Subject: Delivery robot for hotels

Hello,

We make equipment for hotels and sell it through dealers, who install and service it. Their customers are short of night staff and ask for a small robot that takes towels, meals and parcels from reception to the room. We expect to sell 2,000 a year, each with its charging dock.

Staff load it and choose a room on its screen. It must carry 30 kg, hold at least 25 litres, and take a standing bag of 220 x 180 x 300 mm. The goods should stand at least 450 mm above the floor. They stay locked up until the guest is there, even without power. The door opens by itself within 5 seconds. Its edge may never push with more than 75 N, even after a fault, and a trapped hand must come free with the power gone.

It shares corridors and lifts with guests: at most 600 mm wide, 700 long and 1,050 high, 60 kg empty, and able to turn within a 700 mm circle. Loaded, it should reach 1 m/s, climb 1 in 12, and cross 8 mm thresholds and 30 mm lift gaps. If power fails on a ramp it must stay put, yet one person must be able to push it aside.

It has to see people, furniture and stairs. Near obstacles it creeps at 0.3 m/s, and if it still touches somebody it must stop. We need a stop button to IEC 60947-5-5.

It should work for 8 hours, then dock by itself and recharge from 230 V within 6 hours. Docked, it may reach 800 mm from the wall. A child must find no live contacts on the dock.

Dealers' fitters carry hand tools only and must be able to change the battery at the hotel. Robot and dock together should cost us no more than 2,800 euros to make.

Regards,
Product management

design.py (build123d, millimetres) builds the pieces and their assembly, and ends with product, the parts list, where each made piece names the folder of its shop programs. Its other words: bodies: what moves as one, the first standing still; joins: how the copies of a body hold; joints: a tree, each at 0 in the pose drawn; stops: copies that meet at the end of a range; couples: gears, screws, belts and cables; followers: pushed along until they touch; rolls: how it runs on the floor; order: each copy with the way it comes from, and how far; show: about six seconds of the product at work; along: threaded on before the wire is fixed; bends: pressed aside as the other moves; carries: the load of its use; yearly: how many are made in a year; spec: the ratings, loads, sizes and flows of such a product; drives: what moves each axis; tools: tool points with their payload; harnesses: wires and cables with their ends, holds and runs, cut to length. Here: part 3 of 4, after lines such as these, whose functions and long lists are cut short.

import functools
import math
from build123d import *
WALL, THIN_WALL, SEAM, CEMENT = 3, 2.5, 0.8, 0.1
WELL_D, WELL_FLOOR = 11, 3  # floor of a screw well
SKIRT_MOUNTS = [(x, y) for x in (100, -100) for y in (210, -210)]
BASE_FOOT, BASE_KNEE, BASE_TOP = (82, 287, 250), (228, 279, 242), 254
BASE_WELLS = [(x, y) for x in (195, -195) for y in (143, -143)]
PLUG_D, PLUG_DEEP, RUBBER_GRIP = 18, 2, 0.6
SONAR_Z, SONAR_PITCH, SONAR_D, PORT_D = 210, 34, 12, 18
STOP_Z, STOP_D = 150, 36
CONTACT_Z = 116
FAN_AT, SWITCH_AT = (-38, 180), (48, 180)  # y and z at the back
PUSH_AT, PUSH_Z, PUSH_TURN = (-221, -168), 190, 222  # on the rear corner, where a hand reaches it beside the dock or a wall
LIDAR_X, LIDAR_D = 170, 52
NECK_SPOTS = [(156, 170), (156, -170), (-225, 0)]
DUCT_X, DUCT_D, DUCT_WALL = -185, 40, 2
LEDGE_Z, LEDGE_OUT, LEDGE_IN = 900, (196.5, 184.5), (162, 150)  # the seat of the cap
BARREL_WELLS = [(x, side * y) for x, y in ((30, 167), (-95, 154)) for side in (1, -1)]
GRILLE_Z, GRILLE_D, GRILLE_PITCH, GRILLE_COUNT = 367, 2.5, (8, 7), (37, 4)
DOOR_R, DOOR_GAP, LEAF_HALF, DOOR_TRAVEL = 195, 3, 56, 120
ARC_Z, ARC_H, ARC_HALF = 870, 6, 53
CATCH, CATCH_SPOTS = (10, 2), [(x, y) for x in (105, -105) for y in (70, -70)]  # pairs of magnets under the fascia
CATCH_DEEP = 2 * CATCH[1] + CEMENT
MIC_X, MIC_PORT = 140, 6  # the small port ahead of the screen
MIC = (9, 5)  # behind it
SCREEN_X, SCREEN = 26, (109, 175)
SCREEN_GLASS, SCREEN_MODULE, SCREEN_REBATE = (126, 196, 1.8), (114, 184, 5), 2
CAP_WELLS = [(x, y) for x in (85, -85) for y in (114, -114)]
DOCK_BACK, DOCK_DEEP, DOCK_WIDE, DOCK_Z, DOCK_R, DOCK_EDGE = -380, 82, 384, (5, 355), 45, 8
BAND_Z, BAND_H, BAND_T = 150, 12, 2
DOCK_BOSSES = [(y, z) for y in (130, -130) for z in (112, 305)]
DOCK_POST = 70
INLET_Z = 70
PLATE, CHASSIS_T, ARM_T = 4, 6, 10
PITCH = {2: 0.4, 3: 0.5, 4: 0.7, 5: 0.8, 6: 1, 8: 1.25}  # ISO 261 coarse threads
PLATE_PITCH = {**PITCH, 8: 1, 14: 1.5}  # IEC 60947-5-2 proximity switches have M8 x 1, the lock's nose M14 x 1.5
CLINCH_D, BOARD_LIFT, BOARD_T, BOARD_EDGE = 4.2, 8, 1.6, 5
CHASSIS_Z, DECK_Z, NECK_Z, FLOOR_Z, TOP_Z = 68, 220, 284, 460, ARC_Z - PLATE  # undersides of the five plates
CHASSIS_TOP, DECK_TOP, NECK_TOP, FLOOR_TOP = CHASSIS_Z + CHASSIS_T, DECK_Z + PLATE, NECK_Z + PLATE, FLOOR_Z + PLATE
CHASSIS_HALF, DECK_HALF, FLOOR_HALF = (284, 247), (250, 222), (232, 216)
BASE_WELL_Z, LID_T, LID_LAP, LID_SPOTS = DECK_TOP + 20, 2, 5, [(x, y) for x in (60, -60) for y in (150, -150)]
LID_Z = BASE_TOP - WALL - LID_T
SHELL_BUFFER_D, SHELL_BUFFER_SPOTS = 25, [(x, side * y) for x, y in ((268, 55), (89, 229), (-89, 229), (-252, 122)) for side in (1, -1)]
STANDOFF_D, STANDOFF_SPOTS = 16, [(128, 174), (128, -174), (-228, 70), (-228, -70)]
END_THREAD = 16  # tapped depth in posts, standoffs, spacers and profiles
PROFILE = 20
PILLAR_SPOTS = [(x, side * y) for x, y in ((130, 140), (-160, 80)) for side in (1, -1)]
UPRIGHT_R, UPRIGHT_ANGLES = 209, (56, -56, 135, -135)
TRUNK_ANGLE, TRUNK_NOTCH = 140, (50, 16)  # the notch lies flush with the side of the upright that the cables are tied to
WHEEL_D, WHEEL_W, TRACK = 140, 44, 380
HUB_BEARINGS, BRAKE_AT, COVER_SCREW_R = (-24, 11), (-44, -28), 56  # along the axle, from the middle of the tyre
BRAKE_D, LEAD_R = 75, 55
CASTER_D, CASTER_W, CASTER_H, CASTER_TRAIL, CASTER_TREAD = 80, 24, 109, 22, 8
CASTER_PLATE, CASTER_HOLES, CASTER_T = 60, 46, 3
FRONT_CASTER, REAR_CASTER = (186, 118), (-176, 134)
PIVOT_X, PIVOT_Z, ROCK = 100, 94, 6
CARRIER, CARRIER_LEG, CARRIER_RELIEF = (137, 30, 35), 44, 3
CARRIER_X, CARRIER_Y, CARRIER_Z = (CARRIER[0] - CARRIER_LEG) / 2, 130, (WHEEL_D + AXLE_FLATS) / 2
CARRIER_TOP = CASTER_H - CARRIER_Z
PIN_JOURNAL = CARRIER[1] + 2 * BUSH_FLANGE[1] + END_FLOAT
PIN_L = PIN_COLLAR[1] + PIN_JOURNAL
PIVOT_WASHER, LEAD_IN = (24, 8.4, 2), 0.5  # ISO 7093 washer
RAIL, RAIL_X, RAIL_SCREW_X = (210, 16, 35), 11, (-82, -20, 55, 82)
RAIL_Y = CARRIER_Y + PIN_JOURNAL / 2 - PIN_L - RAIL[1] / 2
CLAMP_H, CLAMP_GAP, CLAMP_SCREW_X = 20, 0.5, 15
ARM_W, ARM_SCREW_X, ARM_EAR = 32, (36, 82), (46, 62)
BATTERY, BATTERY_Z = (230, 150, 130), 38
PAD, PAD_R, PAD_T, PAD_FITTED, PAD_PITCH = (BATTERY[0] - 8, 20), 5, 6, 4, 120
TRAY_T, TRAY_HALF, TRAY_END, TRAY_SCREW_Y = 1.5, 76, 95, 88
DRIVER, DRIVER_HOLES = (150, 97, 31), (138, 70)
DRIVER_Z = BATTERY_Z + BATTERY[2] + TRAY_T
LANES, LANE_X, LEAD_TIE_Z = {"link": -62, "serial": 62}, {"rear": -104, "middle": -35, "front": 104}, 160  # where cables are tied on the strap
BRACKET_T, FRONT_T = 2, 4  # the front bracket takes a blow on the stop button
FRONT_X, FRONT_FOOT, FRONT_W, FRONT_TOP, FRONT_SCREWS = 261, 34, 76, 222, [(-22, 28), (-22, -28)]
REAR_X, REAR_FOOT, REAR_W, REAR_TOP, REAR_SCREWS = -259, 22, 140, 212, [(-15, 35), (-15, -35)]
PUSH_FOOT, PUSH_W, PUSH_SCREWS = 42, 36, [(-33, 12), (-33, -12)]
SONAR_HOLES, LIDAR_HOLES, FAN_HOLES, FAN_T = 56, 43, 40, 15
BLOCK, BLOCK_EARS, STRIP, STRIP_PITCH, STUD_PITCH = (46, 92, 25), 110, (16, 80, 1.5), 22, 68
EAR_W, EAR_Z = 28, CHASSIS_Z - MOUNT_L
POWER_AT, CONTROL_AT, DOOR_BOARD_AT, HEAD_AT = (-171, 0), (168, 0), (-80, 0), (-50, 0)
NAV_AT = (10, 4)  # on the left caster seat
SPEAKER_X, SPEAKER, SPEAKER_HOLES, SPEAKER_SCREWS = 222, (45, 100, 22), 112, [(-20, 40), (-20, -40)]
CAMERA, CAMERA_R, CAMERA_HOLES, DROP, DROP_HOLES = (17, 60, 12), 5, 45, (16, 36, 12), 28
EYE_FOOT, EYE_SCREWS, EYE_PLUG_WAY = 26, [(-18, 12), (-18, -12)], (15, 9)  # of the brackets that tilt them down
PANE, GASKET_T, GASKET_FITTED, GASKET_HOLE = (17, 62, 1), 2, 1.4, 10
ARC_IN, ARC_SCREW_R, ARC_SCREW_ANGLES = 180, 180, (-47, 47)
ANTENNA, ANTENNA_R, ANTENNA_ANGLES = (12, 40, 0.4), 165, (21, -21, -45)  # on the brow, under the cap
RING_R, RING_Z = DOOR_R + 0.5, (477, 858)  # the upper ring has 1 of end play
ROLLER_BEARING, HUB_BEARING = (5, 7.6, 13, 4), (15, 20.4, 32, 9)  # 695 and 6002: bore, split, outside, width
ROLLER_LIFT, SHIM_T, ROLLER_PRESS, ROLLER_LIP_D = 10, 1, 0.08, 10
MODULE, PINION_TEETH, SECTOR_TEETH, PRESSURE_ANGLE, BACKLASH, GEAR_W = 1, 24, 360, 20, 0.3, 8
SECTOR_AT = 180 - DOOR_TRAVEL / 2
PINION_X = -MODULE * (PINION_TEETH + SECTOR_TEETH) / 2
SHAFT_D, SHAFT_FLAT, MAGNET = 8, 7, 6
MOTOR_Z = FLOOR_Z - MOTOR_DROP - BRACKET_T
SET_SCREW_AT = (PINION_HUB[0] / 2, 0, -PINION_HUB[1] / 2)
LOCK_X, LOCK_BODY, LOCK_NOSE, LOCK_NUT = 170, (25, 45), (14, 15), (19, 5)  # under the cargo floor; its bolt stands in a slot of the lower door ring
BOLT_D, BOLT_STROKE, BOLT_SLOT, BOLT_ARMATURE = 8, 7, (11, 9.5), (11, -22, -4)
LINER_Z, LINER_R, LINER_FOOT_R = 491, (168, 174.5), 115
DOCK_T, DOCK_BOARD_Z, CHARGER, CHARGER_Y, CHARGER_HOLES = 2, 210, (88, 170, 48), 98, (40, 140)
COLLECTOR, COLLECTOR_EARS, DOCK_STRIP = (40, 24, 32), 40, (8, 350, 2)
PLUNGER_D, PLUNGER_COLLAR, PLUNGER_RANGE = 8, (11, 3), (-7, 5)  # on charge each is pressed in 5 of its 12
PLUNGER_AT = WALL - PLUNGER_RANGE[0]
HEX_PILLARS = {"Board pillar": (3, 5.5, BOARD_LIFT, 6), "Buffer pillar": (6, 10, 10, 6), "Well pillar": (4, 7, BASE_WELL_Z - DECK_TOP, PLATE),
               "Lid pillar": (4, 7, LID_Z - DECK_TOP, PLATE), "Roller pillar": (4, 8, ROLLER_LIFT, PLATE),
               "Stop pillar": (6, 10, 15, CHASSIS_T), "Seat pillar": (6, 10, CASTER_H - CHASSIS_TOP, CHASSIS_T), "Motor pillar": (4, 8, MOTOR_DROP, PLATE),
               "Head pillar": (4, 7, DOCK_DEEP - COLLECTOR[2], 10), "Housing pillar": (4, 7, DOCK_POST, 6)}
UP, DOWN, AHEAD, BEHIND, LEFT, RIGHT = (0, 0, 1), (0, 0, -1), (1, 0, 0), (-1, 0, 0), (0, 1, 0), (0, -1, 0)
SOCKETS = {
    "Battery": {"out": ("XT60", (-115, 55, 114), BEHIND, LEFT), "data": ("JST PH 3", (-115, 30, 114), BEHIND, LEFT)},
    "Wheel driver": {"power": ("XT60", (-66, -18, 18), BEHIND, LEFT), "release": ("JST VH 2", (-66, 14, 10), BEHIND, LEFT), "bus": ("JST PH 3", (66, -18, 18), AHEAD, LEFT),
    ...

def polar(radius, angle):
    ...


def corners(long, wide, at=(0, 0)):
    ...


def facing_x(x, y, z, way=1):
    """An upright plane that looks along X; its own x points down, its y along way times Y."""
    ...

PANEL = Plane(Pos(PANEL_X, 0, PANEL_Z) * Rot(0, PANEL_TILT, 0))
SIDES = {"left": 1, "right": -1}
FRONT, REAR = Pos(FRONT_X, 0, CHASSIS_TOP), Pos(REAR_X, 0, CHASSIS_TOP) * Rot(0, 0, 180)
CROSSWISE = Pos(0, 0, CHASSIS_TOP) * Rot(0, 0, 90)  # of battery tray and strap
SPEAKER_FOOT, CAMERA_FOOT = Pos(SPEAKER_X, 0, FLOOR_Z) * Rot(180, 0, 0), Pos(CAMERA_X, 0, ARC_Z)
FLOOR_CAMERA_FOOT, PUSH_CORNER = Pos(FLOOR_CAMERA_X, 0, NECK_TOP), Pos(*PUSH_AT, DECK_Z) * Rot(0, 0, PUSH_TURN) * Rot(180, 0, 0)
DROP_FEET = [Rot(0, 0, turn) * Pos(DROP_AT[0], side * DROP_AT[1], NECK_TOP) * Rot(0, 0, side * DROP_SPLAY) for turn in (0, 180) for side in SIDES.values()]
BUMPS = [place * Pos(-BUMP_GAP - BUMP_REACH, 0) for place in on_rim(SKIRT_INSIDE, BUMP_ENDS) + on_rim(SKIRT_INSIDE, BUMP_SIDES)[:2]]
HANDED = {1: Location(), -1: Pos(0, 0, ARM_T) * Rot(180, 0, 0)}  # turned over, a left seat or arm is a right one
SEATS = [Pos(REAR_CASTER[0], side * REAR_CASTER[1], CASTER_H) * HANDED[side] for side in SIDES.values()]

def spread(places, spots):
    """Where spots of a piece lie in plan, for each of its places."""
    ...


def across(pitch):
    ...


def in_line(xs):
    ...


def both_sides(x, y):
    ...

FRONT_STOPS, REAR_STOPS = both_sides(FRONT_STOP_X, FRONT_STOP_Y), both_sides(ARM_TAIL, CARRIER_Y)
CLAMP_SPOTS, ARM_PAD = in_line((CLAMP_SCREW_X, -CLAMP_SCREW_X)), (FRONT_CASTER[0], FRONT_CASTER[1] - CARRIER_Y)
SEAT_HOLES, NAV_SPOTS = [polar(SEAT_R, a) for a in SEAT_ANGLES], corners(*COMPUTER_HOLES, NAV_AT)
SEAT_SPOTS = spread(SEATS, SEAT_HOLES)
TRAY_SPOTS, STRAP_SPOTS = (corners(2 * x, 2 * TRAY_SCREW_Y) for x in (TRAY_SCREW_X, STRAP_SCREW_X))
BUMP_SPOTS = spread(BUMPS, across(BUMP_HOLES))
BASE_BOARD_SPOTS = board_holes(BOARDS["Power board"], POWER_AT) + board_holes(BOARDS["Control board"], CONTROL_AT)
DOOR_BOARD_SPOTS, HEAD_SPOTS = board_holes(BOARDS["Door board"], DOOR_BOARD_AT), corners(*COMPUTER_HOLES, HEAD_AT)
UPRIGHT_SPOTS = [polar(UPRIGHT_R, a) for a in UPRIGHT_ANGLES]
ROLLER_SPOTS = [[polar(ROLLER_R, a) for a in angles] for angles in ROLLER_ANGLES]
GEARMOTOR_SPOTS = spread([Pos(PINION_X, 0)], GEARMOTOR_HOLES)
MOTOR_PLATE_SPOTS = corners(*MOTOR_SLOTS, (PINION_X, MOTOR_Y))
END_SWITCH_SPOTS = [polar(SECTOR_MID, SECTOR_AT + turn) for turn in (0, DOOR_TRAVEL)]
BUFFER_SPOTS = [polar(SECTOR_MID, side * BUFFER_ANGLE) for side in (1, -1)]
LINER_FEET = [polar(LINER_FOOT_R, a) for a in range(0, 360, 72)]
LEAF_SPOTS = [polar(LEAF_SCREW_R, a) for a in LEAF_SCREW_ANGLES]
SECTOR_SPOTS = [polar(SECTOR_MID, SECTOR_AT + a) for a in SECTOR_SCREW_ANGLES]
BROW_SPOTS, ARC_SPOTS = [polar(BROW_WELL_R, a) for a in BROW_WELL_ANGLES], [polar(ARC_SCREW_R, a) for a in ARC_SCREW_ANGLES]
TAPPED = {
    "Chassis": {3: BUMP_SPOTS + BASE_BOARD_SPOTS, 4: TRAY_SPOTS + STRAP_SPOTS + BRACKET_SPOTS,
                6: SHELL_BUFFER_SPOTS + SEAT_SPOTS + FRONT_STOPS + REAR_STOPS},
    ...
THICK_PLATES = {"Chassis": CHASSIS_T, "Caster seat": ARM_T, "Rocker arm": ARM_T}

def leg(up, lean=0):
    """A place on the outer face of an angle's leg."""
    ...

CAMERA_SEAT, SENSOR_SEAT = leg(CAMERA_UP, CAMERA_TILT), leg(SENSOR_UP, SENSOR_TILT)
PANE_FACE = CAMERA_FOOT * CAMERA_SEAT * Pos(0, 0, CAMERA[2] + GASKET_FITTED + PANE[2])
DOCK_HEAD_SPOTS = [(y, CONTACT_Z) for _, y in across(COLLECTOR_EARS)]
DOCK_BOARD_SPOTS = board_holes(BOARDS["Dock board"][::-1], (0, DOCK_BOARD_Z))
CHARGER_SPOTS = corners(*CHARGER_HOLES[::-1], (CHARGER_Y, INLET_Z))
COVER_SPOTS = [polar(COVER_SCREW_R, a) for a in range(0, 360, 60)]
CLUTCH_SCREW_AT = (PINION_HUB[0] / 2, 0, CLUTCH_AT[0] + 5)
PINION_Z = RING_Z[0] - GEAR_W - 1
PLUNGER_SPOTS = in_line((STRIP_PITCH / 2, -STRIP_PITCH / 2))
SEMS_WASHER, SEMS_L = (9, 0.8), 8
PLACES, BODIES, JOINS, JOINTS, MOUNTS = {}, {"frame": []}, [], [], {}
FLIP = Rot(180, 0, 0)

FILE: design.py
def fit(piece, places, body="frame", join=None):
    """Gives copies of a piece their places, body and join (to what, how); returns their names."""
    known = PLACES.setdefault(piece, [])
    names = [f"{piece}-{len(known) + k + 1}" for k in range(len(places))]
    known += places
    BODIES.setdefault(body, []).extend(names)
    JOINS.extend([name, *join] for name in names if join)
    return names


def place_of(copy):
    piece, _, number = copy.rpartition("-")
    return PLACES[piece][int(number) - 1]


def point(place, at=(0, 0, 0)):
    return [round(v, 3) for v in (place * Pos(*at)).position]


def heading(place, way=UP):
    return [round(b - a, 5) for a, b in zip(place.position, (place * Pos(*way)).position)]


def put(names, way=UP, travel=40):
    return {"put": names, "from": list(way), "travel": travel}


def group(name, steps, way=UP, travel=80):
    return [{"group": name, "steps": steps}, put(["@" + name], way, travel)]


def at_height(spots, z, turn=Location()):
    return [Pos(x, y, z) * turn for x, y in spots]


def on(place, spots, z=0, turn=Location()):
    return [place * spot for spot in at_height(spots, z, turn)]


def screws(kind, m, length, places, body="frame"):
    return put(fit(f"{kind} screw M{m}x{length}", places, body), heading(places[0]), length + 10)


def sems(m, places, body="frame"):
    return screws("Sems", m, SEMS_L, places, body)


def hinge(name, parent, place, **more):
    JOINTS.append({"name": name, "type": "hinge", "on": parent, "moves": name, "at": point(place), "axis": heading(place), **more})


def slide(name, parent, place, **more):
    hinge(name, parent, place, type="slide", **more)


def board_standoffs(plate, spots, z):
    return put(fit("Board standoff", at_height(spots, z), join=(plate, "press")), DOWN)


def board_screws(spots, plate_top):
    return screws("Cap", 3, 6, at_height(spots, plate_top + BOARD_LIFT + BOARD_T))


def tie_mounts(copy, face, along, **spots):
    """Mounts stuck on one face of a copy, each named for the cable that it holds."""
    names = fit("Tie mount", [Plane(at, x_dir=along, z_dir=face).location for at in spots.values()], join=(copy, "glue"))
    MOUNTS.update(zip(spots, names))
    return put(names, face, 15)


def caster(n, at, body):
    top, swivel, wheel = Pos(*at, CASTER_H), f"caster swivel {n}", f"caster wheel {n}"
    axle = Pos(at[0] - CASTER_TRAIL, at[1], CASTER_D / 2) * Rot(-90, 0, 0)
    hinge(swivel, body, top)
    hinge(wheel, swivel, axle)
    parts = fit("Caster plate", [top], body) + fit("Caster fork", [top], swivel) + fit("Caster wheel", [axle], wheel) + fit("Caster tread", [axle], wheel)
    return [put(parts, DOWN, 90), screws("Button", 5, 12, on(top, corners(CASTER_HOLES, CASTER_HOLES), -CASTER_T, FLIP), body)]


def wheel_unit(n, side):
    """A hub motor clamped under its carrier, and this pinned to its rail, are lowered through the chassis; the arm is bolted on top."""
    rocker, wheel, way = f"{side} suspension", f"{side} wheel", SIDES[side]
    carrier, pin = Pos(0, way * CARRIER_Y, CARRIER_Z), Pos(PIVOT_X, way * (RAIL_Y + RAIL[1] / 2), PIVOT_Z) * Rot(-90 * way, 0, 0)
    hub = Plane((0, way * TRACK / 2, WHEEL_D / 2), x_dir=(way, 0, 0), z_dir=(0, way, 0)).location
    bearings, out, inward = [hub * Pos(0, 0, z) for z in HUB_BEARINGS], heading(pin), heading(pin, DOWN)
    middle = pin * Pos(0, 0, PIN_L - PIN_JOURNAL / 2)
    hinge(rocker, "frame", middle, axis=LEFT, range=[-ROCK, ROCK])
    hinge(wheel, rocker, hub, axis=LEFT)
    motor = [name for piece in ("Hub axle", "Hub stator", "Hub winding", "Hub encoder", "Hub brake") for name in fit(piece, [hub], rocker)]
    motor += [name for piece in ("Hub rotor", "Hub magnets", "Hub cover", "Hub brake disc", "Tyre") for name in fit(piece, [hub], wheel)]
    motor += fit("Hub bearing inner", bearings, rocker) + fit("Hub bearing outer", bearings, wheel)
    motor += fit("Hub cover screw", on(hub, COVER_SPOTS, -WHEEL_W / 2, FLIP), wheel)
    return [*group(f"{side} wheel unit", [
        put(fit("Side rail", [Pos(0, way * RAIL_Y, CHASSIS_TOP)])),
        put(fit("Pivot pin", [pin], join=(f"Side rail-{n}", "press")), out),
        *group(f"{side} carrier", [
            put(fit("Wheel carrier", [carrier], rocker)),
            *[put(fit("Pivot bush", [middle * turn * Pos(0, 0, -CARRIER[1] / 2)], rocker, (f"Wheel carrier-{n}", "press")), come)
              for turn, come in ((Location(), inward), (FLIP, out))]], out, 50),
        put(fit("Pivot washer", [pin * Pos(0, 0, PIN_L)]), out),
        screws("Cap", 8, 16, [pin * Pos(0, 0, PIN_L + PIVOT_WASHER[2])]),
        put(motor, DOWN, 120),
        put(fit("Axle clamp", [carrier * Pos(0, 0, -CLAMP_GAP)], rocker), DOWN, 80),
        screws("Cap", 6, 30, on(carrier, CLAMP_SPOTS, -CLAMP_GAP - CLAMP_H, FLIP), rocker)], UP, 150),
        screws("Cap", 6, 20, on(Pos(0, way * RAIL_Y), in_line(RAIL_SCREW_X), CHASSIS_Z, FLIP)),
        put(fit("Rocker arm", [carrier * Pos(0, 0, CARRIER_TOP) * HANDED[way]], rocker)),
        screws("Cap", 8, 22, on(carrier, in_line(ARM_SCREW_X), CARRIER_TOP + ARM_T), rocker)]


LUG_SPOTS, LUG_Z = [(x, STUD_PITCH / 2) for x in (-STRIP_PITCH / 2, STRIP_PITCH / 2)], BLOCK[2] - THIN_WALL - 2.4


def contact_head(name, place):
    """Two strips, studded and nutted to their block; each lug is clamped between two nuts."""
    steps = [put(fit("Contact block", [place]))]
    for x in (STRIP_PITCH / 2, -STRIP_PITCH / 2):
        strip = fit("Contact strip", [place * Pos(x, 0, BLOCK[2])])
        studs = fit("Strip stud", on(place * Pos(x, 0), across(STUD_PITCH), BLOCK[2] + STRIP[2], FLIP), join=(strip[0], "press"))
        steps += group(strip[0].lower().replace("-", " "), [put(strip), put(studs, heading(place))], heading(place), 30)
    steps.append(put(fit("Nut M3", on(place, corners(STRIP_PITCH, STUD_PITCH), BLOCK[2] - THIN_WALL, FLIP)), heading(place, DOWN)))
    steps.append(put(fit("Nut M3", on(place, LUG_SPOTS, LUG_Z - 0.8, FLIP)), heading(place, DOWN)))
    return group(name, steps, heading(place), 40) + [sems(4, on(place, across(BLOCK_EARS), WALL))]


def roller(n, seat):
    """A roller on its bearing, between two shims on a shoulder screw."""
    body, place = f"door roller {n}", seat * Pos(0, 0, SHIM_T)
    hinge(body, "frame", place)
    tyre = fit("Door roller", [place], body)
    bearing = fit("Roller bearing outer", [place], body, (tyre[0], "press")) + fit("Roller bearing inner", [place])
    return [put(fit("Roller shim", [seat]), heading(seat)), *group(body, [put(tyre), put(bearing, heading(seat, DOWN))], heading(seat), 30),
            put(fit("Roller shim", [place * Pos(0, 0, ROLLER_BEARING[3])]), heading(seat)), put(fit("Shoulder screw", [seat]), heading(seat))]


def outward(x, y, z, way=1):
    return facing_x(x, y, z, way).location


def tilted_eye(name, bracket, foot, sensor, seat, pitch):
    """A camera or sensor is screwed to its bracket, and this to its plate."""
    place = foot * seat
    return [*group(name, [put(fit(bracket, [foot])), put(fit(sensor, [place]), heading(place)), screws("Cap", 3, 6, on(place, across(pitch), -BRACKET_T, FLIP))]),
            screws("Cap", 3, 6, on(foot, EYE_SCREWS, BRACKET_T))]


SONAR, STOP = outward(FRONT_X, 0, SONAR_Z), outward(FRONT_X, 0, STOP_Z)
CONTACTS, FAN = outward(REAR_X, 0, CONTACT_Z, -1), outward(REAR_X + BRACKET_T, *FAN_AT)
LOUDSPEAKER = outward(SPEAKER_X, 0, GRILLE_Z)
DOOR_DRIVE, LOCK = Pos(PINION_X, 0, MOTOR_Z), Pos(LOCK_X, 0, FLOOR_Z)
HOME = [Location()]

ORDER = [
    put(fit("Chassis", [Pos(0, 0, CHASSIS_Z)])),
    put(fit("Bumper cushion", [Pos(CHASSIS_HALF[0], 0, CHASSIS_Z)], join=("Chassis-1", "glue")), AHEAD),
    tie_mounts("Chassis-1", UP, LEFT, **{f"{side}_{spot}": (x, way * y, CHASSIS_TOP) for side, way in SIDES.items() for spot, x, y in (("outer", 121, 154), ("inner", 122, 80))}),
    put([name for piece, spots in (("Board pillar", BASE_BOARD_SPOTS), ("Buffer pillar", SHELL_BUFFER_SPOTS + REAR_STOPS), ("Stop pillar", FRONT_STOPS),
                                   ("Seat pillar", SEAT_SPOTS)) for name in fit(piece, at_height(spots, CHASSIS_TOP))]),

    put([name for pillar, spots in (("Stop pillar", FRONT_STOPS), ("Buffer pillar", REAR_STOPS + SHELL_BUFFER_SPOTS))
         for name in fit("Shell buffer", at_height(spots, CHASSIS_TOP + HEX_PILLARS[pillar][2]))]),
    *wheel_unit(1, "left"),
    *wheel_unit(2, "right"),
    put(fit("Caster seat", SEATS)),
    screws("Cap", 6, 20, at_height(SEAT_SPOTS, CASTER_H + ARM_T)),
    put(fit("Board pillar", on(SEATS[0], NAV_SPOTS, ARM_T))),
    *[step for n, (at, side) in enumerate(zip(both_sides(*FRONT_CASTER), SIDES), 1) for step in caster(n, at, f"{side} suspension")],
    *[step for n, at in enumerate(both_sides(*REAR_CASTER), 3) for step in caster(n, at, "frame")],

    *group("strap", [put(fit("Battery strap", [CROSSWISE])),
                     put(fit("Driver stud", at_height(corners(*DRIVER_HOLES), DRIVER_Z - TRAY_T), join=("Battery strap-1", "press")), DOWN, 110)], UP, 110),
    screws("Button", 4, 6, at_height(STRAP_SPOTS, CHASSIS_TOP + TRAY_T)),
    put(fit("Wheel driver", [Pos(0, 0, DRIVER_Z)])),
    put(fit("Lock nut M4", at_height(corners(*DRIVER_HOLES), DRIVER_Z + 3))),
    tie_mounts("Battery strap-1", LEFT, UP, left=(0, TRAY_HALF + TRAY_T, LEAD_TIE_Z)),
    tie_mounts("Battery strap-1", RIGHT, UP, right=(0, -TRAY_HALF - TRAY_T, LEAD_TIE_Z)),
    tie_mounts("Battery strap-1", UP, AHEAD, bus=(LANE_X["front"], -22, DRIVER_Z), release=(LANE_X["rear"], 14, DRIVER_Z),
               **{f"{lane}_{spot}": (x, y, DRIVER_Z) for lane, y in LANES.items() for spot, x in LANE_X.items()}),

    put(fit("Bumper switch", BUMPS)),
    sems(3, at_height(BUMP_SPOTS, CHASSIS_TOP + 2)),
    put(fit("Front bracket", [FRONT])),
    *group("rear bracket", [put(fit("Rear bracket", [REAR])),
                            put(fit("Clinch nut M4", on(CONTACTS, across(BLOCK_EARS), -BRACKET_T, FLIP), join=("Rear bracket-1", "press")), AHEAD)]),
    screws("Button", 4, 10, on(FRONT, FRONT_SCREWS, FRONT_T)),
    screws("Button", 4, 8, on(REAR, REAR_SCREWS, BRACKET_T)),
    put([name for piece, at in (("Power board", POWER_AT), ("Control board", CONTROL_AT)) for name in fit(piece, at_height([at], CHASSIS_TOP + BOARD_LIFT))]),
    board_screws(BASE_BOARD_SPOTS, CHASSIS_TOP),
    put(fit("Navigation computer", on(SEATS[0], [NAV_AT], ARM_T + BOARD_LIFT))),
    board_screws(spread(SEATS[:1], NAV_SPOTS), CASTER_H + ARM_T),
    put(fit("Sonar", [SONAR]) + fit("Stop button", [STOP]), AHEAD, 60),
    screws("Cap", 3, 8, on(SONAR, across(SONAR_HOLES), -FRONT_T, FLIP)),
    put(fit("Stop button nut", [STOP * Pos(0, 0, -FRONT_T) * FLIP]), BEHIND),
    tie_mounts("Front bracket-1", BEHIND, UP, sonar=(FRONT_X - FRONT_T, 28, 165)),
    *contact_head("robot contacts", CONTACTS),
    *group("fan", [put(fit("Fan", [FAN])), put(fit("Fan guard", [FAN * Pos(0, 0, FAN_T)]), AHEAD),
                   screws("Cap", 3, 6, on(FAN, corners(FAN_HOLES, FAN_HOLES), FAN_T + 1))], AHEAD, 20),
    screws("Cap", 3, 8, on(FAN, corners(FAN_HOLES, FAN_HOLES), -BRACKET_T, FLIP)),
    put(fit("Power switch", [outward(REAR_X, *SWITCH_AT, -1) * Rot(0, 0, 90)], join=("Rear bracket-1", "snap")), BEHIND),

    put(fit("Deck standoff", at_height(STANDOFF_SPOTS, CHASSIS_TOP))),
    screws("Cap", 8, 16, at_height(STANDOFF_SPOTS, CHASSIS_Z, FLIP)),
    put(fit("Rubber mount", at_height(SKIRT_MOUNTS, EAR_Z)), DOWN),
    screws("Button", 4, 10, at_height(SKIRT_MOUNTS, CHASSIS_TOP)),
    *group("deck", [
        put(fit("Deck", [Pos(0, 0, DECK_Z)])),
        put(fit("Grommet", [Pos(DUCT_X, 0, DECK_TOP)], join=("Deck-1", "snap"))),
        tie_mounts("Deck-1", DOWN, AHEAD, lidar_front=(100, 66, DECK_Z), lidar_middle=(0, 66, DECK_Z), lidar_rear=(-100, 66, DECK_Z)),
        put(fit("Well pillar", at_height(BASE_WELLS, DECK_TOP)) + fit("Lid pillar", at_height(LID_SPOTS, DECK_TOP))),
        tie_mounts("Deck-1", DOWN, LEFT, net=(-160, 62, DECK_Z), usb=(-195, 75, DECK_Z), push=(-180, -95, DECK_Z)),
        put(fit("Switch bracket", [PUSH_CORNER]), DOWN),
        screws("Cap", 3, 6, on(PUSH_CORNER, PUSH_SCREWS, BRACKET_T)),
        put(fit("Push switch", [PUSH_CORNER * leg(DECK_Z - PUSH_Z)], join=("Switch bracket-1", "snap")), heading(PUSH_CORNER, AHEAD)),
        put(fit("Neck spacer", at_height(NECK_SPOTS, DECK_TOP)) + fit("Lidar", [Pos(LIDAR_X, 0, DECK_TOP)])),
        screws("Cap", 8, 16, at_height(NECK_SPOTS, DECK_Z, FLIP)),
        screws("Cap", 3, 8, at_height(corners(LIDAR_HOLES, LIDAR_HOLES, (LIDAR_X, 0)), DECK_Z, FLIP))]),
    screws("Cap", 8, 16, at_height(STANDOFF_SPOTS, DECK_TOP)),
    put(fit("Skirt", HOME), DOWN, 90),
    sems(4, at_height(SKIRT_MOUNTS, EAR_Z - WELL_FLOOR, FLIP)),
    put(fit("Base lid", [Pos(0, 0, LID_Z)])),
    screws("Button", 4, 8, at_height(LID_SPOTS, LID_Z + LID_T)),
    put(fit("Cable duct", [Pos(DUCT_X, 0, DECK_TOP)])),

    *group("battery", [put(fit("Battery tray", [CROSSWISE])),
                       put(fit("Battery pad", at_height(across(PAD_PITCH), BATTERY_Z - PAD_FITTED), join=("Battery tray-1", "glue"))),
                       put(fit("Battery", [Pos(0, 0, BATTERY_Z)]))], DOWN, 140),
    screws("Button", 4, 6, at_height(TRAY_SPOTS, CHASSIS_Z - TRAY_T, FLIP)),
    *group("front shell", [put(fit("Front shell", HOME)),
                           put(fit("Sonar sleeve", on(SONAR, across(SONAR_PITCH), 13.5), join=("Front shell-1", "press")), BEHIND)], AHEAD, 300),
    put(fit("Rear shell", HOME), BEHIND, 300),
    sems(4, at_height(BASE_WELLS, BASE_WELL_Z + WELL_FLOOR)),
    *[put(fit("Well plug", at_height(spots, BASE_TOP - PLUG_DEEP), join=(shell, "press")), UP, 10)
      for shell, spots in (("Front shell-1", BASE_WELLS[:2]), ("Rear shell-1", BASE_WELLS[2:]))],

    *group("neck", [
        put(fit("Neck plate", [Pos(0, 0, NECK_Z)])),
        board_standoffs("Neck plate-1", DOOR_BOARD_SPOTS, NECK_Z),
        put(fit("Grommet", [Pos(DUCT_X, 0, NECK_TOP)], join=("Neck plate-1", "snap"))),
        put(fit("Pillar", at_height(PILLAR_SPOTS, NECK_TOP))),
        screws("Button", 5, 16, at_height(PILLAR_SPOTS, NECK_Z, FLIP))]),
    screws("Cap", 8, 16, at_height(NECK_SPOTS, NECK_TOP)),
    put(fit("Door board", at_height([DOOR_BOARD_AT], NECK_TOP + BOARD_LIFT))),
    board_screws(DOOR_BOARD_SPOTS, NECK_TOP),
    tie_mounts("Neck plate-1", UP, AHEAD, speaker_rear=(40, -70, NECK_TOP), speaker_front=(160, -70, NECK_TOP), lock_low=(45, 88, NECK_TOP),
               eye_rear=(-110, 72, NECK_TOP), eye_middle=(0, 72, NECK_TOP), eye_front=(115, 10, NECK_TOP),
               **{f"drop_{side}_{spot}": (x, way * 108, NECK_TOP) for side, way in SIDES.items() for spot, x in (("front", 105), ("middle", 0), ("rear", -120))}),
    *tilted_eye("floor camera", "Sensor bracket", FLOOR_CAMERA_FOOT, "Depth camera", SENSOR_SEAT, CAMERA_HOLES),
    *[step for n, foot in enumerate(DROP_FEET, 1) for step in tilted_eye(f"drop sensor {n}", "Sensor bracket", foot, "Drop sensor", SENSOR_SEAT, DROP_HOLES)],

    *group("cargo floor", [
        put(fit("Cargo floor", [Pos(0, 0, FLOOR_Z)])),
        put(fit("End switch", at_height(END_SWITCH_SPOTS, FLOOR_Z)) + fit("Motor pillar", at_height(MOTOR_PLATE_SPOTS, FLOOR_Z, FLIP)), DOWN),
        put(fit("Door lock", [LOCK]) + fit("Door bolt", [LOCK], "door bolt"), DOWN),
        put(fit("Door lock nut", [LOCK * Pos(0, 0, PLATE)])),
        tie_mounts("Cargo floor-1", DOWN, LEFT, lock_high=(125, 65, FLOOR_Z)),
        put(fit("Door buffer", at_height(BUFFER_SPOTS, FLOOR_TOP)) + fit("Roller pillar", at_height(ROLLER_SPOTS[0], FLOOR_TOP))),
        *[step for n, seat in enumerate(at_height(ROLLER_SPOTS[0], FLOOR_TOP + ROLLER_LIFT), 1) for step in roller(n, seat)],
        put(fit("Upright", [Rot(0, 0, a) * Pos(UPRIGHT_R, 0, FLOOR_TOP) for a in UPRIGHT_ANGLES])),
        screws("Button", 5, 16, at_height(UPRIGHT_SPOTS, FLOOR_Z, FLIP)),
        *group("speaker", [
            put(fit("Speaker bracket", [SPEAKER_FOOT])),
            put(fit("Clinch nut M3", on(LOUDSPEAKER, across(SPEAKER_HOLES), -BRACKET_T, FLIP), join=("Speaker bracket-1", "press")), BEHIND),
            put(fit("Speaker", [LOUDSPEAKER]), AHEAD),
            sems(3, on(LOUDSPEAKER, across(SPEAKER_HOLES), 3))], DOWN),
        screws("Cap", 3, 6, on(SPEAKER_FOOT, SPEAKER_SCREWS, BRACKET_T))]),
    screws("Button", 5, 16, at_height(PILLAR_SPOTS, FLOOR_TOP)),
    *group("door drum", [
        put(fit("Gear sector", [Rot(0, 0, SECTOR_AT) * Pos(0, 0, RING_Z[0] - GEAR_W)], "door")),
        put(fit("Door magnet", at_height(END_SWITCH_SPOTS[:1], RING_Z[0] - MAGNET - 0.1), "door")),
        put(fit("Lower door ring", [Pos(0, 0, RING_Z[0])], "door")),
        sems(3, at_height(SECTOR_SPOTS, RING_Z[0] - WALL, FLIP), "door"),
        put(fit("Door leaf", [Pos(0, 0, RING_Z[0] + PLATE)], "door")),
        sems(3, at_height(LEAF_SPOTS, RING_Z[0] + PLATE + WALL), "door")], UP, 410),
    {"group": "liner", "steps": [put(fit("Liner", HOME)), put(fit("Sill pile", HOME, join=("Liner-1", "glue")), AHEAD)]},
    {"put": ["@liner"], "path": [[-20, 0, 0], [0, 0, 410]]},  # lowered behind the leaf's upper flange, then slid under it
    sems(4, at_height(LINER_FEET, FLOOR_TOP + WELL_FLOOR)),
    put(fit("Upper door ring", [Pos(0, 0, RING_Z[1])], "door")),
    {"put": fit(f"Sems screw M3x{SEMS_L}", at_height(LEAF_SPOTS, RING_Z[1] - WALL, FLIP), "door"), "path": [[0, 0, -30], [-80, 0, 0], [0, 0, 80]]},  # from inside the liner
    put(fit("Mat", [Pos(0, 0, LINER_Z + WALL)], join=("Liner-1", "rests")), UP, 380),

    *group("top plate", [
        put(fit("Top plate", [Pos(0, 0, TOP_Z)])),
        board_standoffs("Top plate-1", HEAD_SPOTS, TOP_Z),
        *[step for n, seat in enumerate(at_height(ROLLER_SPOTS[1], TOP_Z, FLIP), len(ROLLER_SPOTS[0]) + 1) for step in roller(n, seat)]]),
    screws("Button", 5, 16, at_height(UPRIGHT_SPOTS, ARC_Z)),
    {"group": "door drive", "steps": [
        put(fit("Motor plate", [DOOR_DRIVE])),
        put(fit("Door motor", [DOOR_DRIVE]) + fit("Door motor shaft", [DOOR_DRIVE], "door pinion"), DOWN),
        screws("Button", 4, 8, at_height(GEARMOTOR_SPOTS, MOTOR_Z + BRACKET_T)),
        put(fit("Slip clutch", [DOOR_DRIVE], "door pinion")),
        put(fit("Pinion", [Pos(PINION_X, 0, PINION_Z)], "door pinion")),
        put(fit("Set screw", [Pos(PINION_X, 0, PINION_Z) * outward(*SET_SCREW_AT), DOOR_DRIVE * outward(*CLUTCH_SCREW_AT)], "door pinion"), AHEAD, 10)]},
    {"put": ["@door drive"], "path": [[0, 0, -45], [-150, 0, 0]]},
    {**screws("Button", 4, 8, at_height(MOTOR_PLATE_SPOTS, MOTOR_Z, FLIP)), "travel": 60},
    put(fit("Screen computer", at_height([HEAD_AT], ARC_Z + BOARD_LIFT))),
    board_screws(HEAD_SPOTS, ARC_Z),
    tie_mounts("Top plate-1", UP, AHEAD, light=(80, -40, ARC_Z), camera=(75, 0, ARC_Z), screen=(50, 28, ARC_Z), voice=(55, -17, ARC_Z),
               aerial_1=(105, 48, ARC_Z), aerial_2=(98, -62, ARC_Z), aerial_3=(45, -75, ARC_Z), aerial_rear=(-30, -75, ARC_Z)),
    tie_mounts("Top plate-1", UP, LEFT, net_top=(-140, 75, ARC_Z), supply_top=(-130, -70, ARC_Z)),
    put(fit("Light arc", [Pos(0, 0, ARC_Z)]) + fit("Light strip", [Pos(0, 0, ARC_Z)], join=("Top plate-1", "glue"))),
    sems(3, at_height(ARC_SPOTS, ARC_Z + THIN_WALL)),
    *tilted_eye("camera", "Camera bracket", CAMERA_FOOT, "Depth camera", CAMERA_SEAT, CAMERA_HOLES),
    *group("brow", [put(fit("Brow", HOME)),
                    put(fit("Camera pane", [PANE_FACE * Pos(0, 0, -PANE[2])], join=("Brow-1", "glue")), heading(PANE_FACE, DOWN)),
                    put(fit("Camera gasket", [PANE_FACE * Pos(0, 0, -PANE[2] - GASKET_T)], join=("Camera pane-1", "glue")), heading(PANE_FACE, DOWN))], (0.8, 0, 0.6)),
    sems(4, at_height(BROW_SPOTS, ARC_Z + WELL_FLOOR)),
    put(fit("Antenna", [Rot(0, 0, a) * Pos(ANTENNA_R, 0, LEDGE_Z) for a in ANTENNA_ANGLES], join=("Brow-1", "glue"))),
    *group("barrel", [put(fit("Barrel", HOME)), put(fit("Door bezel", HOME, join=("Barrel-1", "glue")), AHEAD, 180),
                      put(fit("Pile strip", HOME, join=("Door bezel-1", "glue")), BEHIND)], UP, 640),
    sems(4, at_height(BARREL_WELLS, ARC_Z + WELL_FLOOR)),
    *group("cap", [
        put(fit("Top cap", HOME)),
        put(fit("Microphone", [PANEL.location * Pos(MIC_X, 0)], join=("Top cap-1", "press")), heading(PANEL.location)),
        put(fit("Catch magnet", on(PANEL.location, CATCH_SPOTS, -CATCH_DEEP), join=("Top cap-1", "glue")), heading(PANEL.location)),
        put(fit("Touchscreen", [PANEL.location * Pos(SCREEN_X, 0, -SCREEN_REBATE)], join=("Top cap-1", "glue")), heading(PANEL.location))]),
    sems(4, at_height(CAP_WELLS, ARC_Z + WELL_FLOOR)),
    *group("fascia", [put(fit("Fascia", [PANEL.location])),
                      put(fit("Catch magnet", on(PANEL.location, CATCH_SPOTS, -CATCH[1]), join=("Fascia-1", "glue")), DOWN)], heading(PANEL.location)),
]
slide("door bolt", "frame", LOCK * FLIP, range=[0, BOLT_STROKE])
hinge("door", "frame", Pos(0, 0, RING_Z[0]), range=[0, DOOR_TRAVEL], after={"door bolt": BOLT_STROKE})
hinge("door pinion", "frame", DOOR_DRIVE)
JOINS += [[f"Catch magnet-{n + len(CATCH_SPOTS)}", f"Catch magnet-{n}", "magnet"] for n, _ in enumerate(CATCH_SPOTS, 1)]


def in_dock(spots, x=0, way=1):
    return [outward(DOCK_BACK + x, y, z, way) for y, z in spots]


ROBOT_COPIES, DOCK_HEAD = len(BODIES["frame"]), outward(DOCK_BACK + DOCK_DEEP - COLLECTOR[2], 0, CONTACT_Z)
ORDER += group("dock", [
    put(fit("Dock frame", [Pos(DOCK_BACK - DOCK_T, 0) * Rot(0, 0, 180)])),
    put(fit("Board standoff", in_dock(DOCK_BOARD_SPOTS, -DOCK_T), join=("Dock frame-1", "press")), BEHIND),
    put(fit("Dock board", in_dock([(0, DOCK_BOARD_Z)], PLATE + BOARD_LIFT - DOCK_T)) + fit("Charger", in_dock([(CHARGER_Y, INLET_Z)])), AHEAD),
    screws("Cap", 3, 6, in_dock(DOCK_BOARD_SPOTS, PLATE + BOARD_LIFT - DOCK_T + BOARD_T)),
    put(fit("Head pillar", in_dock(DOCK_HEAD_SPOTS, DOCK_DEEP - COLLECTOR[2], -1)) + fit("Dock light strip", in_dock([(0, BAND_Z)]), join=("Dock frame-1", "glue")), AHEAD),
    tie_mounts("Dock frame-1", AHEAD, UP, charger=(DOCK_BACK, 0, CONTACT_Z + 6)),
    screws("Button", 4, 8, in_dock(CHARGER_SPOTS + DOCK_HEAD_SPOTS, -DOCK_T, -1)),
    put(fit("Collector", [DOCK_HEAD]) + [name for n, spot in enumerate(PLUNGER_SPOTS, 1)
                                         for name in fit("Collector plunger", on(DOCK_HEAD, [spot], PLUNGER_AT), f"dock contact {n}")], AHEAD),
    put(fit("Lock nut M4", on(DOCK_HEAD, across(COLLECTOR_EARS), WALL)), AHEAD),
    *group("dock housing", [
        put(fit("Dock housing", [Pos(DOCK_BACK, 0)])),
        put(fit("Insert", in_dock(DOCK_BOSSES, DOCK_POST, -1), join=("Dock housing-1", "press")), BEHIND, 90),
        put(fit("Housing pillar", in_dock(DOCK_BOSSES, DOCK_POST, -1)), BEHIND, 90),
        put(fit("Dock light band", [Pos(DOCK_BACK, 0)], join=("Dock housing-1", "glue")), AHEAD, 90)], AHEAD, 120),
    screws("Button", 4, 8, in_dock(DOCK_BOSSES, -DOCK_T, -1))], BEHIND, 120)
# The sprung plungers find the strips from 38 to either side and 7 up or down; the wheel brakes hold the robot against them.
BODIES["frame"], BODIES["dock"] = BODIES["frame"][:ROBOT_COPIES], BODIES["frame"][ROBOT_COPIES:]
ERRAND = 600
slide("undock", "frame", CONTACTS, moves="dock", range=[0, ERRAND], loose=True)
for n, place in enumerate(on(DOCK_HEAD, PLUNGER_SPOTS, COLLECTOR[2]), 1):
    slide(f"dock contact {n}", "dock", place, range=PLUNGER_RANGE)

# ---------------------------------------------------------------- electrics
LINK = ["+12V", "GND", "STOP1", "STOP2", "ENABLE1", "ENABLE2", "ENABLE3", "CANH", "CANL", "GAUGE", "HALF", "LIVE", "DOCKED", "BUMP3"]
TRUNK, CAN_BUS = ["DOOR", "GND", "+12VH", "GND", "CANH", "CANL"], ["CANH", "CANL", "GND"]
# The headers of the four boards: kind, and nets from pin 1 on. Both 12 V outlets are XH with one pin-out, so no bumper switch's PH plug fits them.
HEADERS = {
    "Power board": {"J1": ("XT60", ["GND", "VBAT"]), "J2": ("XT60F", ["GND", "DRIVE"]), "J3": ("VH", ["SWITCH", "VLOGIC"]), "J4": ("XT30", ["GND", "CHARGE"]),
                    "J5": ("XH", ["+12V", "GND"]), "J6": ("XH", LINK), "J7": ("XH", ["+12V", "GND"]), "J8": ("XH", TRUNK),
                    "J9": ("PH", ["BUMP3", "REAR"]), "J10": ("PH", ["REAR", "GND"]), "J11": ("PH", CAN_BUS), "J12": ("VH", ["PUSH", "RELEASE"]), "J13": ("VH", ["RELEASE", "GND"])},
    "Control board": {"J1": ("XH", LINK), "J2": ("PH", CAN_BUS), "J3": ("PH", ["TX", "RX", "GND"]), "J4": ("XH", ["+12V", "STOP1", "+12V", "STOP2"]),
                      "J5": ("PH", ["+5V", "GND", "TRIG", "ECHO"]), "J6": ("PH", ["BUMP1", "GND"]), "J7": ("PH", ["BUMP2", "GND"]),
                      "J8": ("PH", ["BUMP4", "SIDE"]), "J9": ("PH", ["SIDE", "GND"])},
    "Door board": {"J1": ("XH", TRUNK), "J2": ("XH", ["+12VH", "GND", "SPK_P", "SPK_N"]), "J3": ("PH", ["M1", "M2", "+3V3", "GND", "ENC_A", "ENC_B"]),
                   "J4": ("PH", ["+5V", "GND", "SHUT"]), "J5": ("PH", ["+5V", "GND", "OPENED"]), "J6": ("PH", ["SPK_P", "SPK_N"]),
                   **{f"J{6 + n}": ("PH", ["+5V", "GND", f"DROP{n}"]) for n in (1, 2, 3, 4)}, "J11": ("XH", ["DOOR", "BOLT"])},
    "Dock board": {"J1": ("XT30", ["GND", "CHARGER"]), "J2": ("VH", ["CHARGE", "RETURN"]), "J3": ("PH", ["LAMP_P", "LAMP_N"])},
}
SUPPLIES = ("VBAT", "DRIVE", "DOOR", "SWITCH", "VLOGIC", "PUSH", "RELEASE", "CHARGE", "CHARGER", "+12V", "+12VH", "+5V", "+3V3")
COLOURS = ("yellow", "green", "blue", "white", "orange", "grey", "violet", "brown")
CAN_PAIR = {"CANH": "white", "CANL": "brown"}


def header(board, ref):
    return {"board": f"{board} board-1", "ref": ref, "keyed": "label"}


def end(copy, by, at, out, row=LEFT, pins=(), **more):
    """An end on a copy, given in that piece's frame."""
    place = place_of(copy)
    if pins:
        more["pins"] = {str(n): point(place, pin) for n, pin in enumerate(pins, 1)}
    return {"on": copy, "by": by, "at": point(place, at), "out": heading(place, out), "row": heading(place, row), **more}


def socket(copy, name="out", **more):
    return end(copy, *SOCKETS[copy.rpartition("-")[0]][name], keyed="label", **more)


def studs(block):
    return end(block, "ring M3", (0, STUD_PITCH / 2, LUG_Z), RIGHT, DOWN, [(*spot, LUG_Z) for spot in LUG_SPOTS])


def spades(switch):
    return end(switch, "spade 4.8", (0, 0, -17.1), DOWN, AHEAD, [(x, 0, -17.1) for x in (3.5, -3.5)])


def mount(name, d):
    """A tie that holds a bundle of diameter d on one of the mounts."""
    place = place_of(MOUNTS[name])
    return {"tie": MOUNTS[name], "at": point(place, (0, 0, 4.1 + d / 2)), "along": heading(place, AHEAD)}


def strapped(bar, side, z, d):
    """A tie round a bundle and a pillar or upright."""
    off = PROFILE / 2 + d / 2 + 0.1
    return {"tie": bar, "at": point(place_of(bar), (side[0] * off, side[1] * off, z)), "along": UP}


def riser(upright, side, d):
    """The way of a bundle up a rear upright, through the notches of cargo floor and top plate."""
    notch, step = polar(UPRIGHT_R, side[1] * TRUNK_ANGLE), 110
    ties = [item for k in range(4) for item in (step + 1, strapped(upright, side, 35 + k * step, d))]
    return [(*notch, FLOOR_Z), *ties[1:], (*notch, TOP_Z)]


def later(step, way):
    """Ties that are closed at a later step."""
    return [{**item, "after": step} if isinstance(item, dict) else item for item in way]


def wires(nets, size, amps, first=1):
    colours = ["black" if net in ("GND", "RETURN") else "red" if net in SUPPLIES else COLOURS[k % len(COLOURS)] for k, net in enumerate(nets)]
    return [[net, f"from.{pin}", f"to.{pin}", f"{size} {colour}", amps] for pin, (net, colour) in enumerate(zip(nets, colours), first)]


def harness(name, after, start, way, finish, cover=None, **content):
    """One run from end to end; its way lists free lengths, points and ties."""
    holds = {f"tie {k}": item for k, item in enumerate(way) if isinstance(item, dict)}
    via = ["from", *(f"tie {k}" if isinstance(item, dict) else item for k, item in enumerate(way)), "to"]
    return {"name": name, "after": after, "ends": {"from": start, "to": finish}, "holds": holds, "runs": [{"via": via, "cover": cover} if cover else via], **content}


def loom(name, after, board, ref, way, finish, size="AWG26", amps=0.05, cover=None):
    """A wire from each pin of a board's header to the like pin of the other end; CAN runs as a screened pair."""
    nets = HEADERS[f"{board} board"][ref][1]
    cores = [[net, str(pin), str(pin), CAN_PAIR[net], 0.05] for pin, net in enumerate(nets, 1) if net in CAN_PAIR]
    pair = {"kind": "2x0.14 screened twisted pair", "d": 3, "from": "from", "to": "to", "cores": cores}
    return harness(name, after, header(board, ref), way, finish, cover, wires=[wire for wire in wires(nets, size, amps) if wire[0] not in CAN_PAIR], cables=[pair] if cores else [])


def cable(name, after, start, way, finish, kind, d, amps=0):
    return harness(name, after, start, way, finish, cables=[{"kind": kind, "d": d, "from": "from", "to": "to", "amps": amps}])


def motor_lead(n, side):
    cores = wires(["U", "V", "W"], "AWG18 silicone", 6) + wires(["+5V", "GND", "HALL_U", "HALL_V", "HALL_W", "ENC_A", "ENC_B"], "AWG26 silicone", 0.05, 4)
    cores += wires(["BRAKE_P", "BRAKE_N"], "AWG26 silicone", 0.4, 11)
    return harness(f"{side.title()} motor", "Wheel driver-1", end(f"Hub brake-{n}", "lead", (0, -LEAD_R, BRAKE_AT[0] + 2), DOWN, AHEAD),
                   [85, mount(side, 7), 39], socket("Wheel driver-1", side), "sleeve", wires=cores)


# Rails
#   VBAT    battery, 25.6 V (29.2 V on charge), XT60 and AWG12 (21 A) for the 19 A that its fuses pass at once
#   CHARGE  8 A from the dock through contacts, AWG16 (12 A), an ideal diode and a 10 A fuse
#   DRIVE   VBAT through a 15 A fuse and both stop relays, precharged through 10 ohm; XT60 and AWG12 to the wheel driver, which feeds the brakes
#   RELEASE VBAT through a 2 A fuse and the push switch, 0.8 A; frees both brakes through the driver's release input, and holds DRIVE off
#   DOOR    DRIVE through a 2 A fuse, 0.6 A; feeds door motor and lock; the door board makes its 5 V and 3.3 V from it, or from +12VH when it is off
#   VLOGIC  VBAT through a 4 A fuse and the power switch; feeds both converters with 2.3 A at most; they stop under 23 V, which leaves charge for RELEASE
#   +12V    converter, 3 A, loaded with 1.8 A: navigation computer 12 W, lidar 2, floor camera 2, fan 1, relays 1, control board 1, losses
#   +12VH   converter, 3 A, loaded with 1.9 A: screen computer 8 W, screen 3, camera 2, light 2, speaker 5, losses; 0.2 A more after a stop
#   mains   ends inside the dock's double-insulated charger, so no touchable metal needs an earth
# The stop button latches until it is twisted. The driver brakes at once; 0.8 s later the relays open and the springs set the wheel brakes.
# The control board then keeps the relays off until the robot is reset on its screen, and at each start tries each for a welded contact.
# The push switch works with the stop button down, the power off, the drive's fuse blown or the battery run down to that 23 V.
# The lock draws its bolt only while the door is worked; without power the shut door stays locked.
# Loads and inputs, each with its cable
#   hub motors, their sensors and brakes wheel driver                                      Left motor, Right motor
#   wheel driver                         power board J2, control board J2 (CAN)            Drive supply, Drive bus
#   push switch, brake release           power board J12 and J13                           Push, Release
#   stop button                          one contact in each relay's coil, read back       Stop, Link
#   battery's charge, current and heat   power board J11 (CAN)                             Battery data
#   bumper switches                      control board J6 to J9, power board J9 and J10    Bumper 1 to 6
#   sonar                                control board J5                                  Sonar
#   drop sensors                         door board J7 to J10                              Drop 1 to 4
#   lidar, floor camera                  navigation computer                               Lidar, Floor camera
#   door motor and encoder               H-bridge of the door board, J3                    Door motor
#   door lock                            transistor of the door board, J11                 Door lock
#   end switches                         door board J4 and J5                              Door shut, Door open
#   speaker                              screen computer, through the door board           Head supply, Speaker
#   screen, camera, light, antennas      screen computer                                   Screen, Camera, Light, Antenna 1 to 3
#   microphone                           screen computer                                   Microphone
#   fan                                  power board J5                                    Fan
BASE_DONE, NECK_DONE, HEAD_DONE = "Power switch-1", "@door drive", "@camera"
NAV, HEAD = "Navigation computer-1", "Screen computer-1"
HARNESSES = [
    motor_lead(1, "left"),
    motor_lead(2, "right"),
    loom("Battery", "@battery", "Power", "J1", [72, (-156, 59, 142)], socket("Battery-1"), "AWG12 silicone", 19),
    loom("Battery data", "@battery", "Power", "J11", [125, (-172, 52, 138)], socket("Battery-1", "data"), cover="sleeve"),
    loom("Drive supply", BASE_DONE, "Power", "J2", [132, (-132, -26, 174)], socket("Wheel driver-1", "power"), "AWG12 silicone", 15),
    loom("Switch", BASE_DONE, "Power", "J3", [105, (-208, 46, 165)], spades("Power switch-1"), "AWG20", 2.3),
    loom("Push", "@deck", "Power", "J12", [138, (-192, -62, 185), mount("push", 3.5), 66], spades("Push switch-1"), "AWG20", 0.8),
    loom("Release", BASE_DONE, "Power", "J13", [122, (-145, 15, 168), mount("release", 3.5), 34], socket("Wheel driver-1", "release"), "AWG20", 0.8),
    loom("Charge", BASE_DONE, "Power", "J4", [110, (-222, 18, 126), (-257, 6, 116)], studs("Contact block-1"), "AWG16 silicone", 8),
    loom("Fan", BASE_DONE, "Power", "J5", [80], end("Fan-1", "lead", (25, 0, 11), AHEAD), amps=0.1, cover="twisted"),
    loom("Link", BASE_DONE, "Power", "J6", [140, (-155, -55, 160), mount("link_rear", 7), 70, mount("link_middle", 7), 140, mount("link_front", 7), 135],
         header("Control", "J1"), "AWG24", 0.3, "braid"),
    loom("Computer supply", BASE_DONE, "Power", "J7", [150, (-170, 30, 140), (-180, 75, 152)], socket(NAV, "power"), "AWG22", 1.5, "twisted"),
    loom("Drive bus", BASE_DONE, "Control", "J2", [105, mount("bus", 4), 39], socket("Wheel driver-1", "bus"), cover="sleeve"),
    loom("Serial", BASE_DONE, "Control", "J3", [125, (140, 52, 165), mount("serial_front", 3), 140, mount("serial_middle", 3), 70, mount("serial_rear", 3), 102],
         socket(NAV, "serial"), cover="sleeve"),
    loom("Stop", BASE_DONE, "Control", "J4", [90, (192, -8, 140)], socket("Stop button-1"), "AWG24", 0.1, "yellow sleeve"),
    loom("Sonar", BASE_DONE, "Control", "J5", [115, mount("sonar", 3), 70, (238, 8, 202)], socket("Sonar-1"), cover="sleeve"),
    *[loom(f"Bumper {n}", BASE_DONE, "Control", f"J{5 + n}", [110, (235, way * 42, 102), (258, way * 62, 102)], socket(f"Bumper switch-{n}")) for n, way in enumerate(SIDES.values(), 1)],
    *[loom(f"Bumper {n}", BASE_DONE, "Power", f"J{6 + n}", [100, (-226, way * 84, 116)], socket(f"Bumper switch-{n}")) for n, way in enumerate(SIDES.values(), 3)],
    *[loom(f"Bumper {n}", BASE_DONE, "Control", f"J{3 + n}", [60, mount(f"{side}_inner", 2), 74.5, mount(f"{side}_outer", 2), 90, (110, way * 190, 100)],
           socket(f"Bumper switch-{n}")) for n, (side, way) in enumerate(SIDES.items(), 5)],

    harness("Lidar", "@deck", socket(NAV, "lidar"), [125, mount("lidar_rear", 3), 101, mount("lidar_middle", 3), 101, mount("lidar_front", 3), 125],
            socket("Lidar-1"), "sleeve", wires=wires(["+5V", "GND", "TX", "RX"], "AWG26", 0.4)),
    loom("Trunk", "@deck", "Power", "J8", [330, (DUCT_X, -5, DECK_Z), (DUCT_X, -5, NECK_TOP), (-148, 0, 338)],
         {**header("Door", "J1"), "after": "Door board-1"}, "AWG22", 1.9, "braid"),
    cable("Floor camera", "@deck", socket(NAV, "camera"),
          [95, mount("usb", 3.5), 325, (-194, 22, 192), (DUCT_X - 7, 0, DECK_Z), (DUCT_X - 7, 0, NECK_TOP),
           *later("@floor camera", [(-170, 35, 322), mount("eye_rear", 3.5), 111, mount("eye_middle", 3.5), 140, mount("eye_front", 3.5), 90])],
          socket("Depth camera-1", after="@floor camera"), "USB cable", 3.5, 0.4),
    *[loom(f"Drop {n}", "@drop sensor 4", "Door", f"J{6 + n}", [110, mount(f"drop_{side}_middle", 2.6), 106, mount(f"drop_{side}_front", 2.6), 85],
           socket(f"Drop sensor-{n}"), cover="sleeve") for n, side in enumerate(SIDES, 1)],
    *[loom(f"Drop {n}", "@drop sensor 4", "Door", f"J{6 + n}", [85, mount(f"drop_{side}_rear", 2.6), 70], socket(f"Drop sensor-{n}"), cover="sleeve")
      for n, side in enumerate(reversed(SIDES), 3)],
    cable("Network", "@deck", socket(NAV, "net"),
          [85, mount("net", 4), 285, (-176, 22, 196), (DUCT_X, 5, DECK_Z), (DUCT_X, 5, NECK_TOP),
           *later(HEAD_DONE, [strapped("Pillar-3", BEHIND, 100, 4), 135, *riser("Upright-3", LEFT, 4), 111, (-160, 112, 886), mount("net_top", 4), 65])],
          socket(HEAD, "net", after=HEAD_DONE), "Cat6", 4),
    loom("Head supply", HEAD_DONE, "Door", "J2",
         [140, (-135, -92, 325), strapped("Pillar-4", RIGHT, 80, 4.4), 146, (-170, -122, 430), *riser("Upright-4", RIGHT, 4.4), 118, (-156, -112, 884), mount("supply_top", 4.4), 68],
         socket(HEAD, "power"), "AWG22", 1.9, "braid"),
    loom("Door motor", NECK_DONE, "Door", "J3", [110, strapped("Pillar-4", AHEAD, 72, 4.8), 90, (-139, -88, 402)], socket("Door motor-1"), "AWG24", 0.5, "sleeve"),
    *[loom(name, NECK_DONE, "Door", f"J{3 + n}", [115, strapped(f"Pillar-{2 + n}", (1, side / 2), 62, 2.6), 140], end(f"End switch-{n}", "lead", (0, 0, -20), DOWN), cover="sleeve")
      for n, side, name in ((1, 1, "Door shut"), (2, -1, "Door open"))],
    loom("Door lock", NECK_DONE, "Door", "J11", [145, (-30, 35, 335), mount("lock_low", 2.8), 140, strapped("Pillar-1", RIGHT, 85, 2.8), 115, mount("lock_high", 2.8), 100],
         end("Door lock-1", "lead", (-LOCK_BODY[0] / 2, 0, -35), BEHIND), "AWG24", 0.2, "twisted"),
    loom("Speaker", NECK_DONE, "Door", "J6", [130, (-30, -25, 325), mount("speaker_rear", 2.8), 121, mount("speaker_front", 2.8), 125, (222, -78, 335)],
         end("Speaker-1", "lead", (12, -SPEAKER[1] / 2, 11), RIGHT, AHEAD), "AWG24", 0.8, "twisted"),
    cable("Camera", HEAD_DONE, socket(HEAD, "camera"), [70, mount("camera", 3.5), 80], socket("Depth camera-2"), "USB cable", 3.5, 0.4),
    harness("Light", HEAD_DONE, socket(HEAD, "arc"), [94, mount("light", 2), 90],
            end("Light strip-1", "lead", (*polar(ARC_IN - 4.5, -20), 1.3), (*polar(-1, -20), 0), (*polar(1, 70), 0)), wires=wires(["+5V", "GND", "DATA"], "AWG26", 0.4)),
    cable("Screen", HEAD_DONE, socket(HEAD, "screen"), [46, mount("screen", 3.5), 145, (78, 50, 880), (68, 85, 890), (48, 104, 900)],
          socket("Touchscreen-1", "in"), "USB cable", 3.5, 0.6),
    harness("Microphone", HEAD_DONE, socket(HEAD, "voice"), [66, mount("voice", 2), 135, (100, -40, 888), (135, -28, 900)],
            end("Microphone-1", "lead", (0, -MIC[0] / 2, -3.8), RIGHT, AHEAD), "twisted", wires=wires(["MIC", "GND"], "AWG28", 0.01)),
    *[cable(f"Antenna {n}", "Antenna-1", socket(HEAD, f"aerial {n - 1}", exit=way), [*loop, mount(f"aerial_{n}", 1.2), last],
            end(f"Antenna-{n}", "lead", (-ANTENNA[0] / 2, 0, 0.8), BEHIND), "coax", 1.13)
      for n, (way, *loop, last) in enumerate(((AHEAD, 150, (30, 52, 880), 60), (AHEAD, 140, (30, -55, 880), 65),
                                              (RIGHT, 115, (-76, -45, 892), mount("aerial_rear", 1.2), 76, 90)), 1)],
    loom("Charger", "Collector-1", "Dock", "J1", [135, (-330, 26, 175), mount("charger", 4.6), 85, (-368, -28, 84)], socket("Charger-1"), "AWG18 silicone", 8),
    loom("Dock contacts", "Collector-1", "Dock", "J2", [85, (-330, -18, 195)], socket("Collector-1", "in"), "AWG18 silicone", 8),
    loom("Dock light", "Collector-1", "Dock", "J3", [85, (-352, -25, 178)], end("Dock light strip-1", "lead", (-DOCK_STRIP[0] / 2, -60, 1.2), BEHIND), amps=0.1),
    cable("Mains", "@dock", end("Charger-1", "C13", (0, CHARGER[1] / 2, 18), LEFT, AHEAD), [95],
          {"by": "open", "at": [DOCK_BACK + 18, 270, 4], "out": UP, "body": "dock"}, "3x0.75 mains cord", 6.5, 1.2),
]

# ---------------------------------------------------------------- the list of pieces
def tapped(m, spots, mouth, end, pitch=None):
    return [{"male": False, "d": m, "pitch": pitch or PITCH[m], "from": [x, y, mouth], "to": [x, y, end]} for x, y in spots]


def threaded(m, start, end, pitch=None):
    return [{"male": True, "d": m, "pitch": pitch or PITCH[m], "from": [0, 0, start], "to": [0, 0, end]}]


def end_threads(length, m):
    return tapped(m, [(0, 0)], 0, END_THREAD) + tapped(m, [(0, 0)], length, length - END_THREAD)


def radial_thread(z, hub):
    return [{"male": False, "d": 4, "pitch": PITCH[4], "from": (hub / 2, 0, z), "to": (SHAFT_D / 2, 0, z)}]


def made(name, material, finish, threads=()):
    threads = [*threads, *(hole for m, spots in TAPPED.get(name, {}).items() for hole in tapped(m, spots, THICK_PLATES.get(name, PLATE), 0, PLATE_PITCH[m]))]
    return {name: {"folder": name.lower().replace(" ", "_"), "material": material, "finish": finish, **({"threads": threads} if threads else {})}}


def unit(bought, material, finish, grams, threads=()):
    return {"bought": bought, "material": material, "finish": finish, "grams": grams, **({"threads": threads} if threads else {})}


def hex_pillar(m, flats, length, stud):
    return unit(f"hexagon pillar M{m} x {length}, male and female", "steel", "zinc steel", round(0.0068 * flats ** 2 * length),
                threaded(m, 0, -stud) + tapped(m, [(0, 0)], length, max(2, length - 2 * m)))


HUB_MOTOR = "5.5 inch servo hub motor 24 V 150 W with tyre, 6002 bearings, Hall sensors, 1024-line encoder and 4 N m spring-applied brake"
CASTER = "swivel plate castor 80 with polyurethane tread, ball races, 60 kg"
GEARMOTOR = "worm gear motor 24 V 10 W, gearbox 50:1, 80 rpm, with Hall encoder"
SOLENOID = "tubular solenoid lock 24 V 5 W, continuous duty, 8 mm bolt thrown by its own spring, stroke 7, pull 3 N, with M14 x 1.5 nose and nut"
CHARGE_HEAD = "two-pole charging collector 30 V 10 A with spring-loaded plungers, stroke 12, 4 to 9 N each"
PIECES = {
    **made("Skirt", "ABS", "#45484d plastic"),
    **made("Front shell", "ABS", "#f2f1ed plastic"),
    **made("Rear shell", "ABS", "#f2f1ed plastic"),
    **made("Barrel", "ABS", "#f2f1ed plastic"),
    **made("Door bezel", "ABS", "#141416 plastic"),
    **made("Door leaf", "PC", "#0d0d10 plastic"),
    **made("Brow", "PC", "#121216 plastic"),
    **made("Camera pane", "acrylic", "#121216 plastic"),
    **made("Camera gasket", "foam", "black foam"),
    **made("Light arc", "PC", "#2fe3a0 plastic"),
    **made("Top cap", "PC-ABS", "#18181a plastic"),
    **made("Fascia", "acrylic", "#1c1c1f plastic"),
    **made("Sonar sleeve", "rubber EPDM", "black rubber"),
    **made("Chassis", "mild steel S235", "zinc steel"),
    **made("Bumper cushion", "foam", "black foam"),
    **made("Deck", "aluminium 5052-H32", "aluminium"),
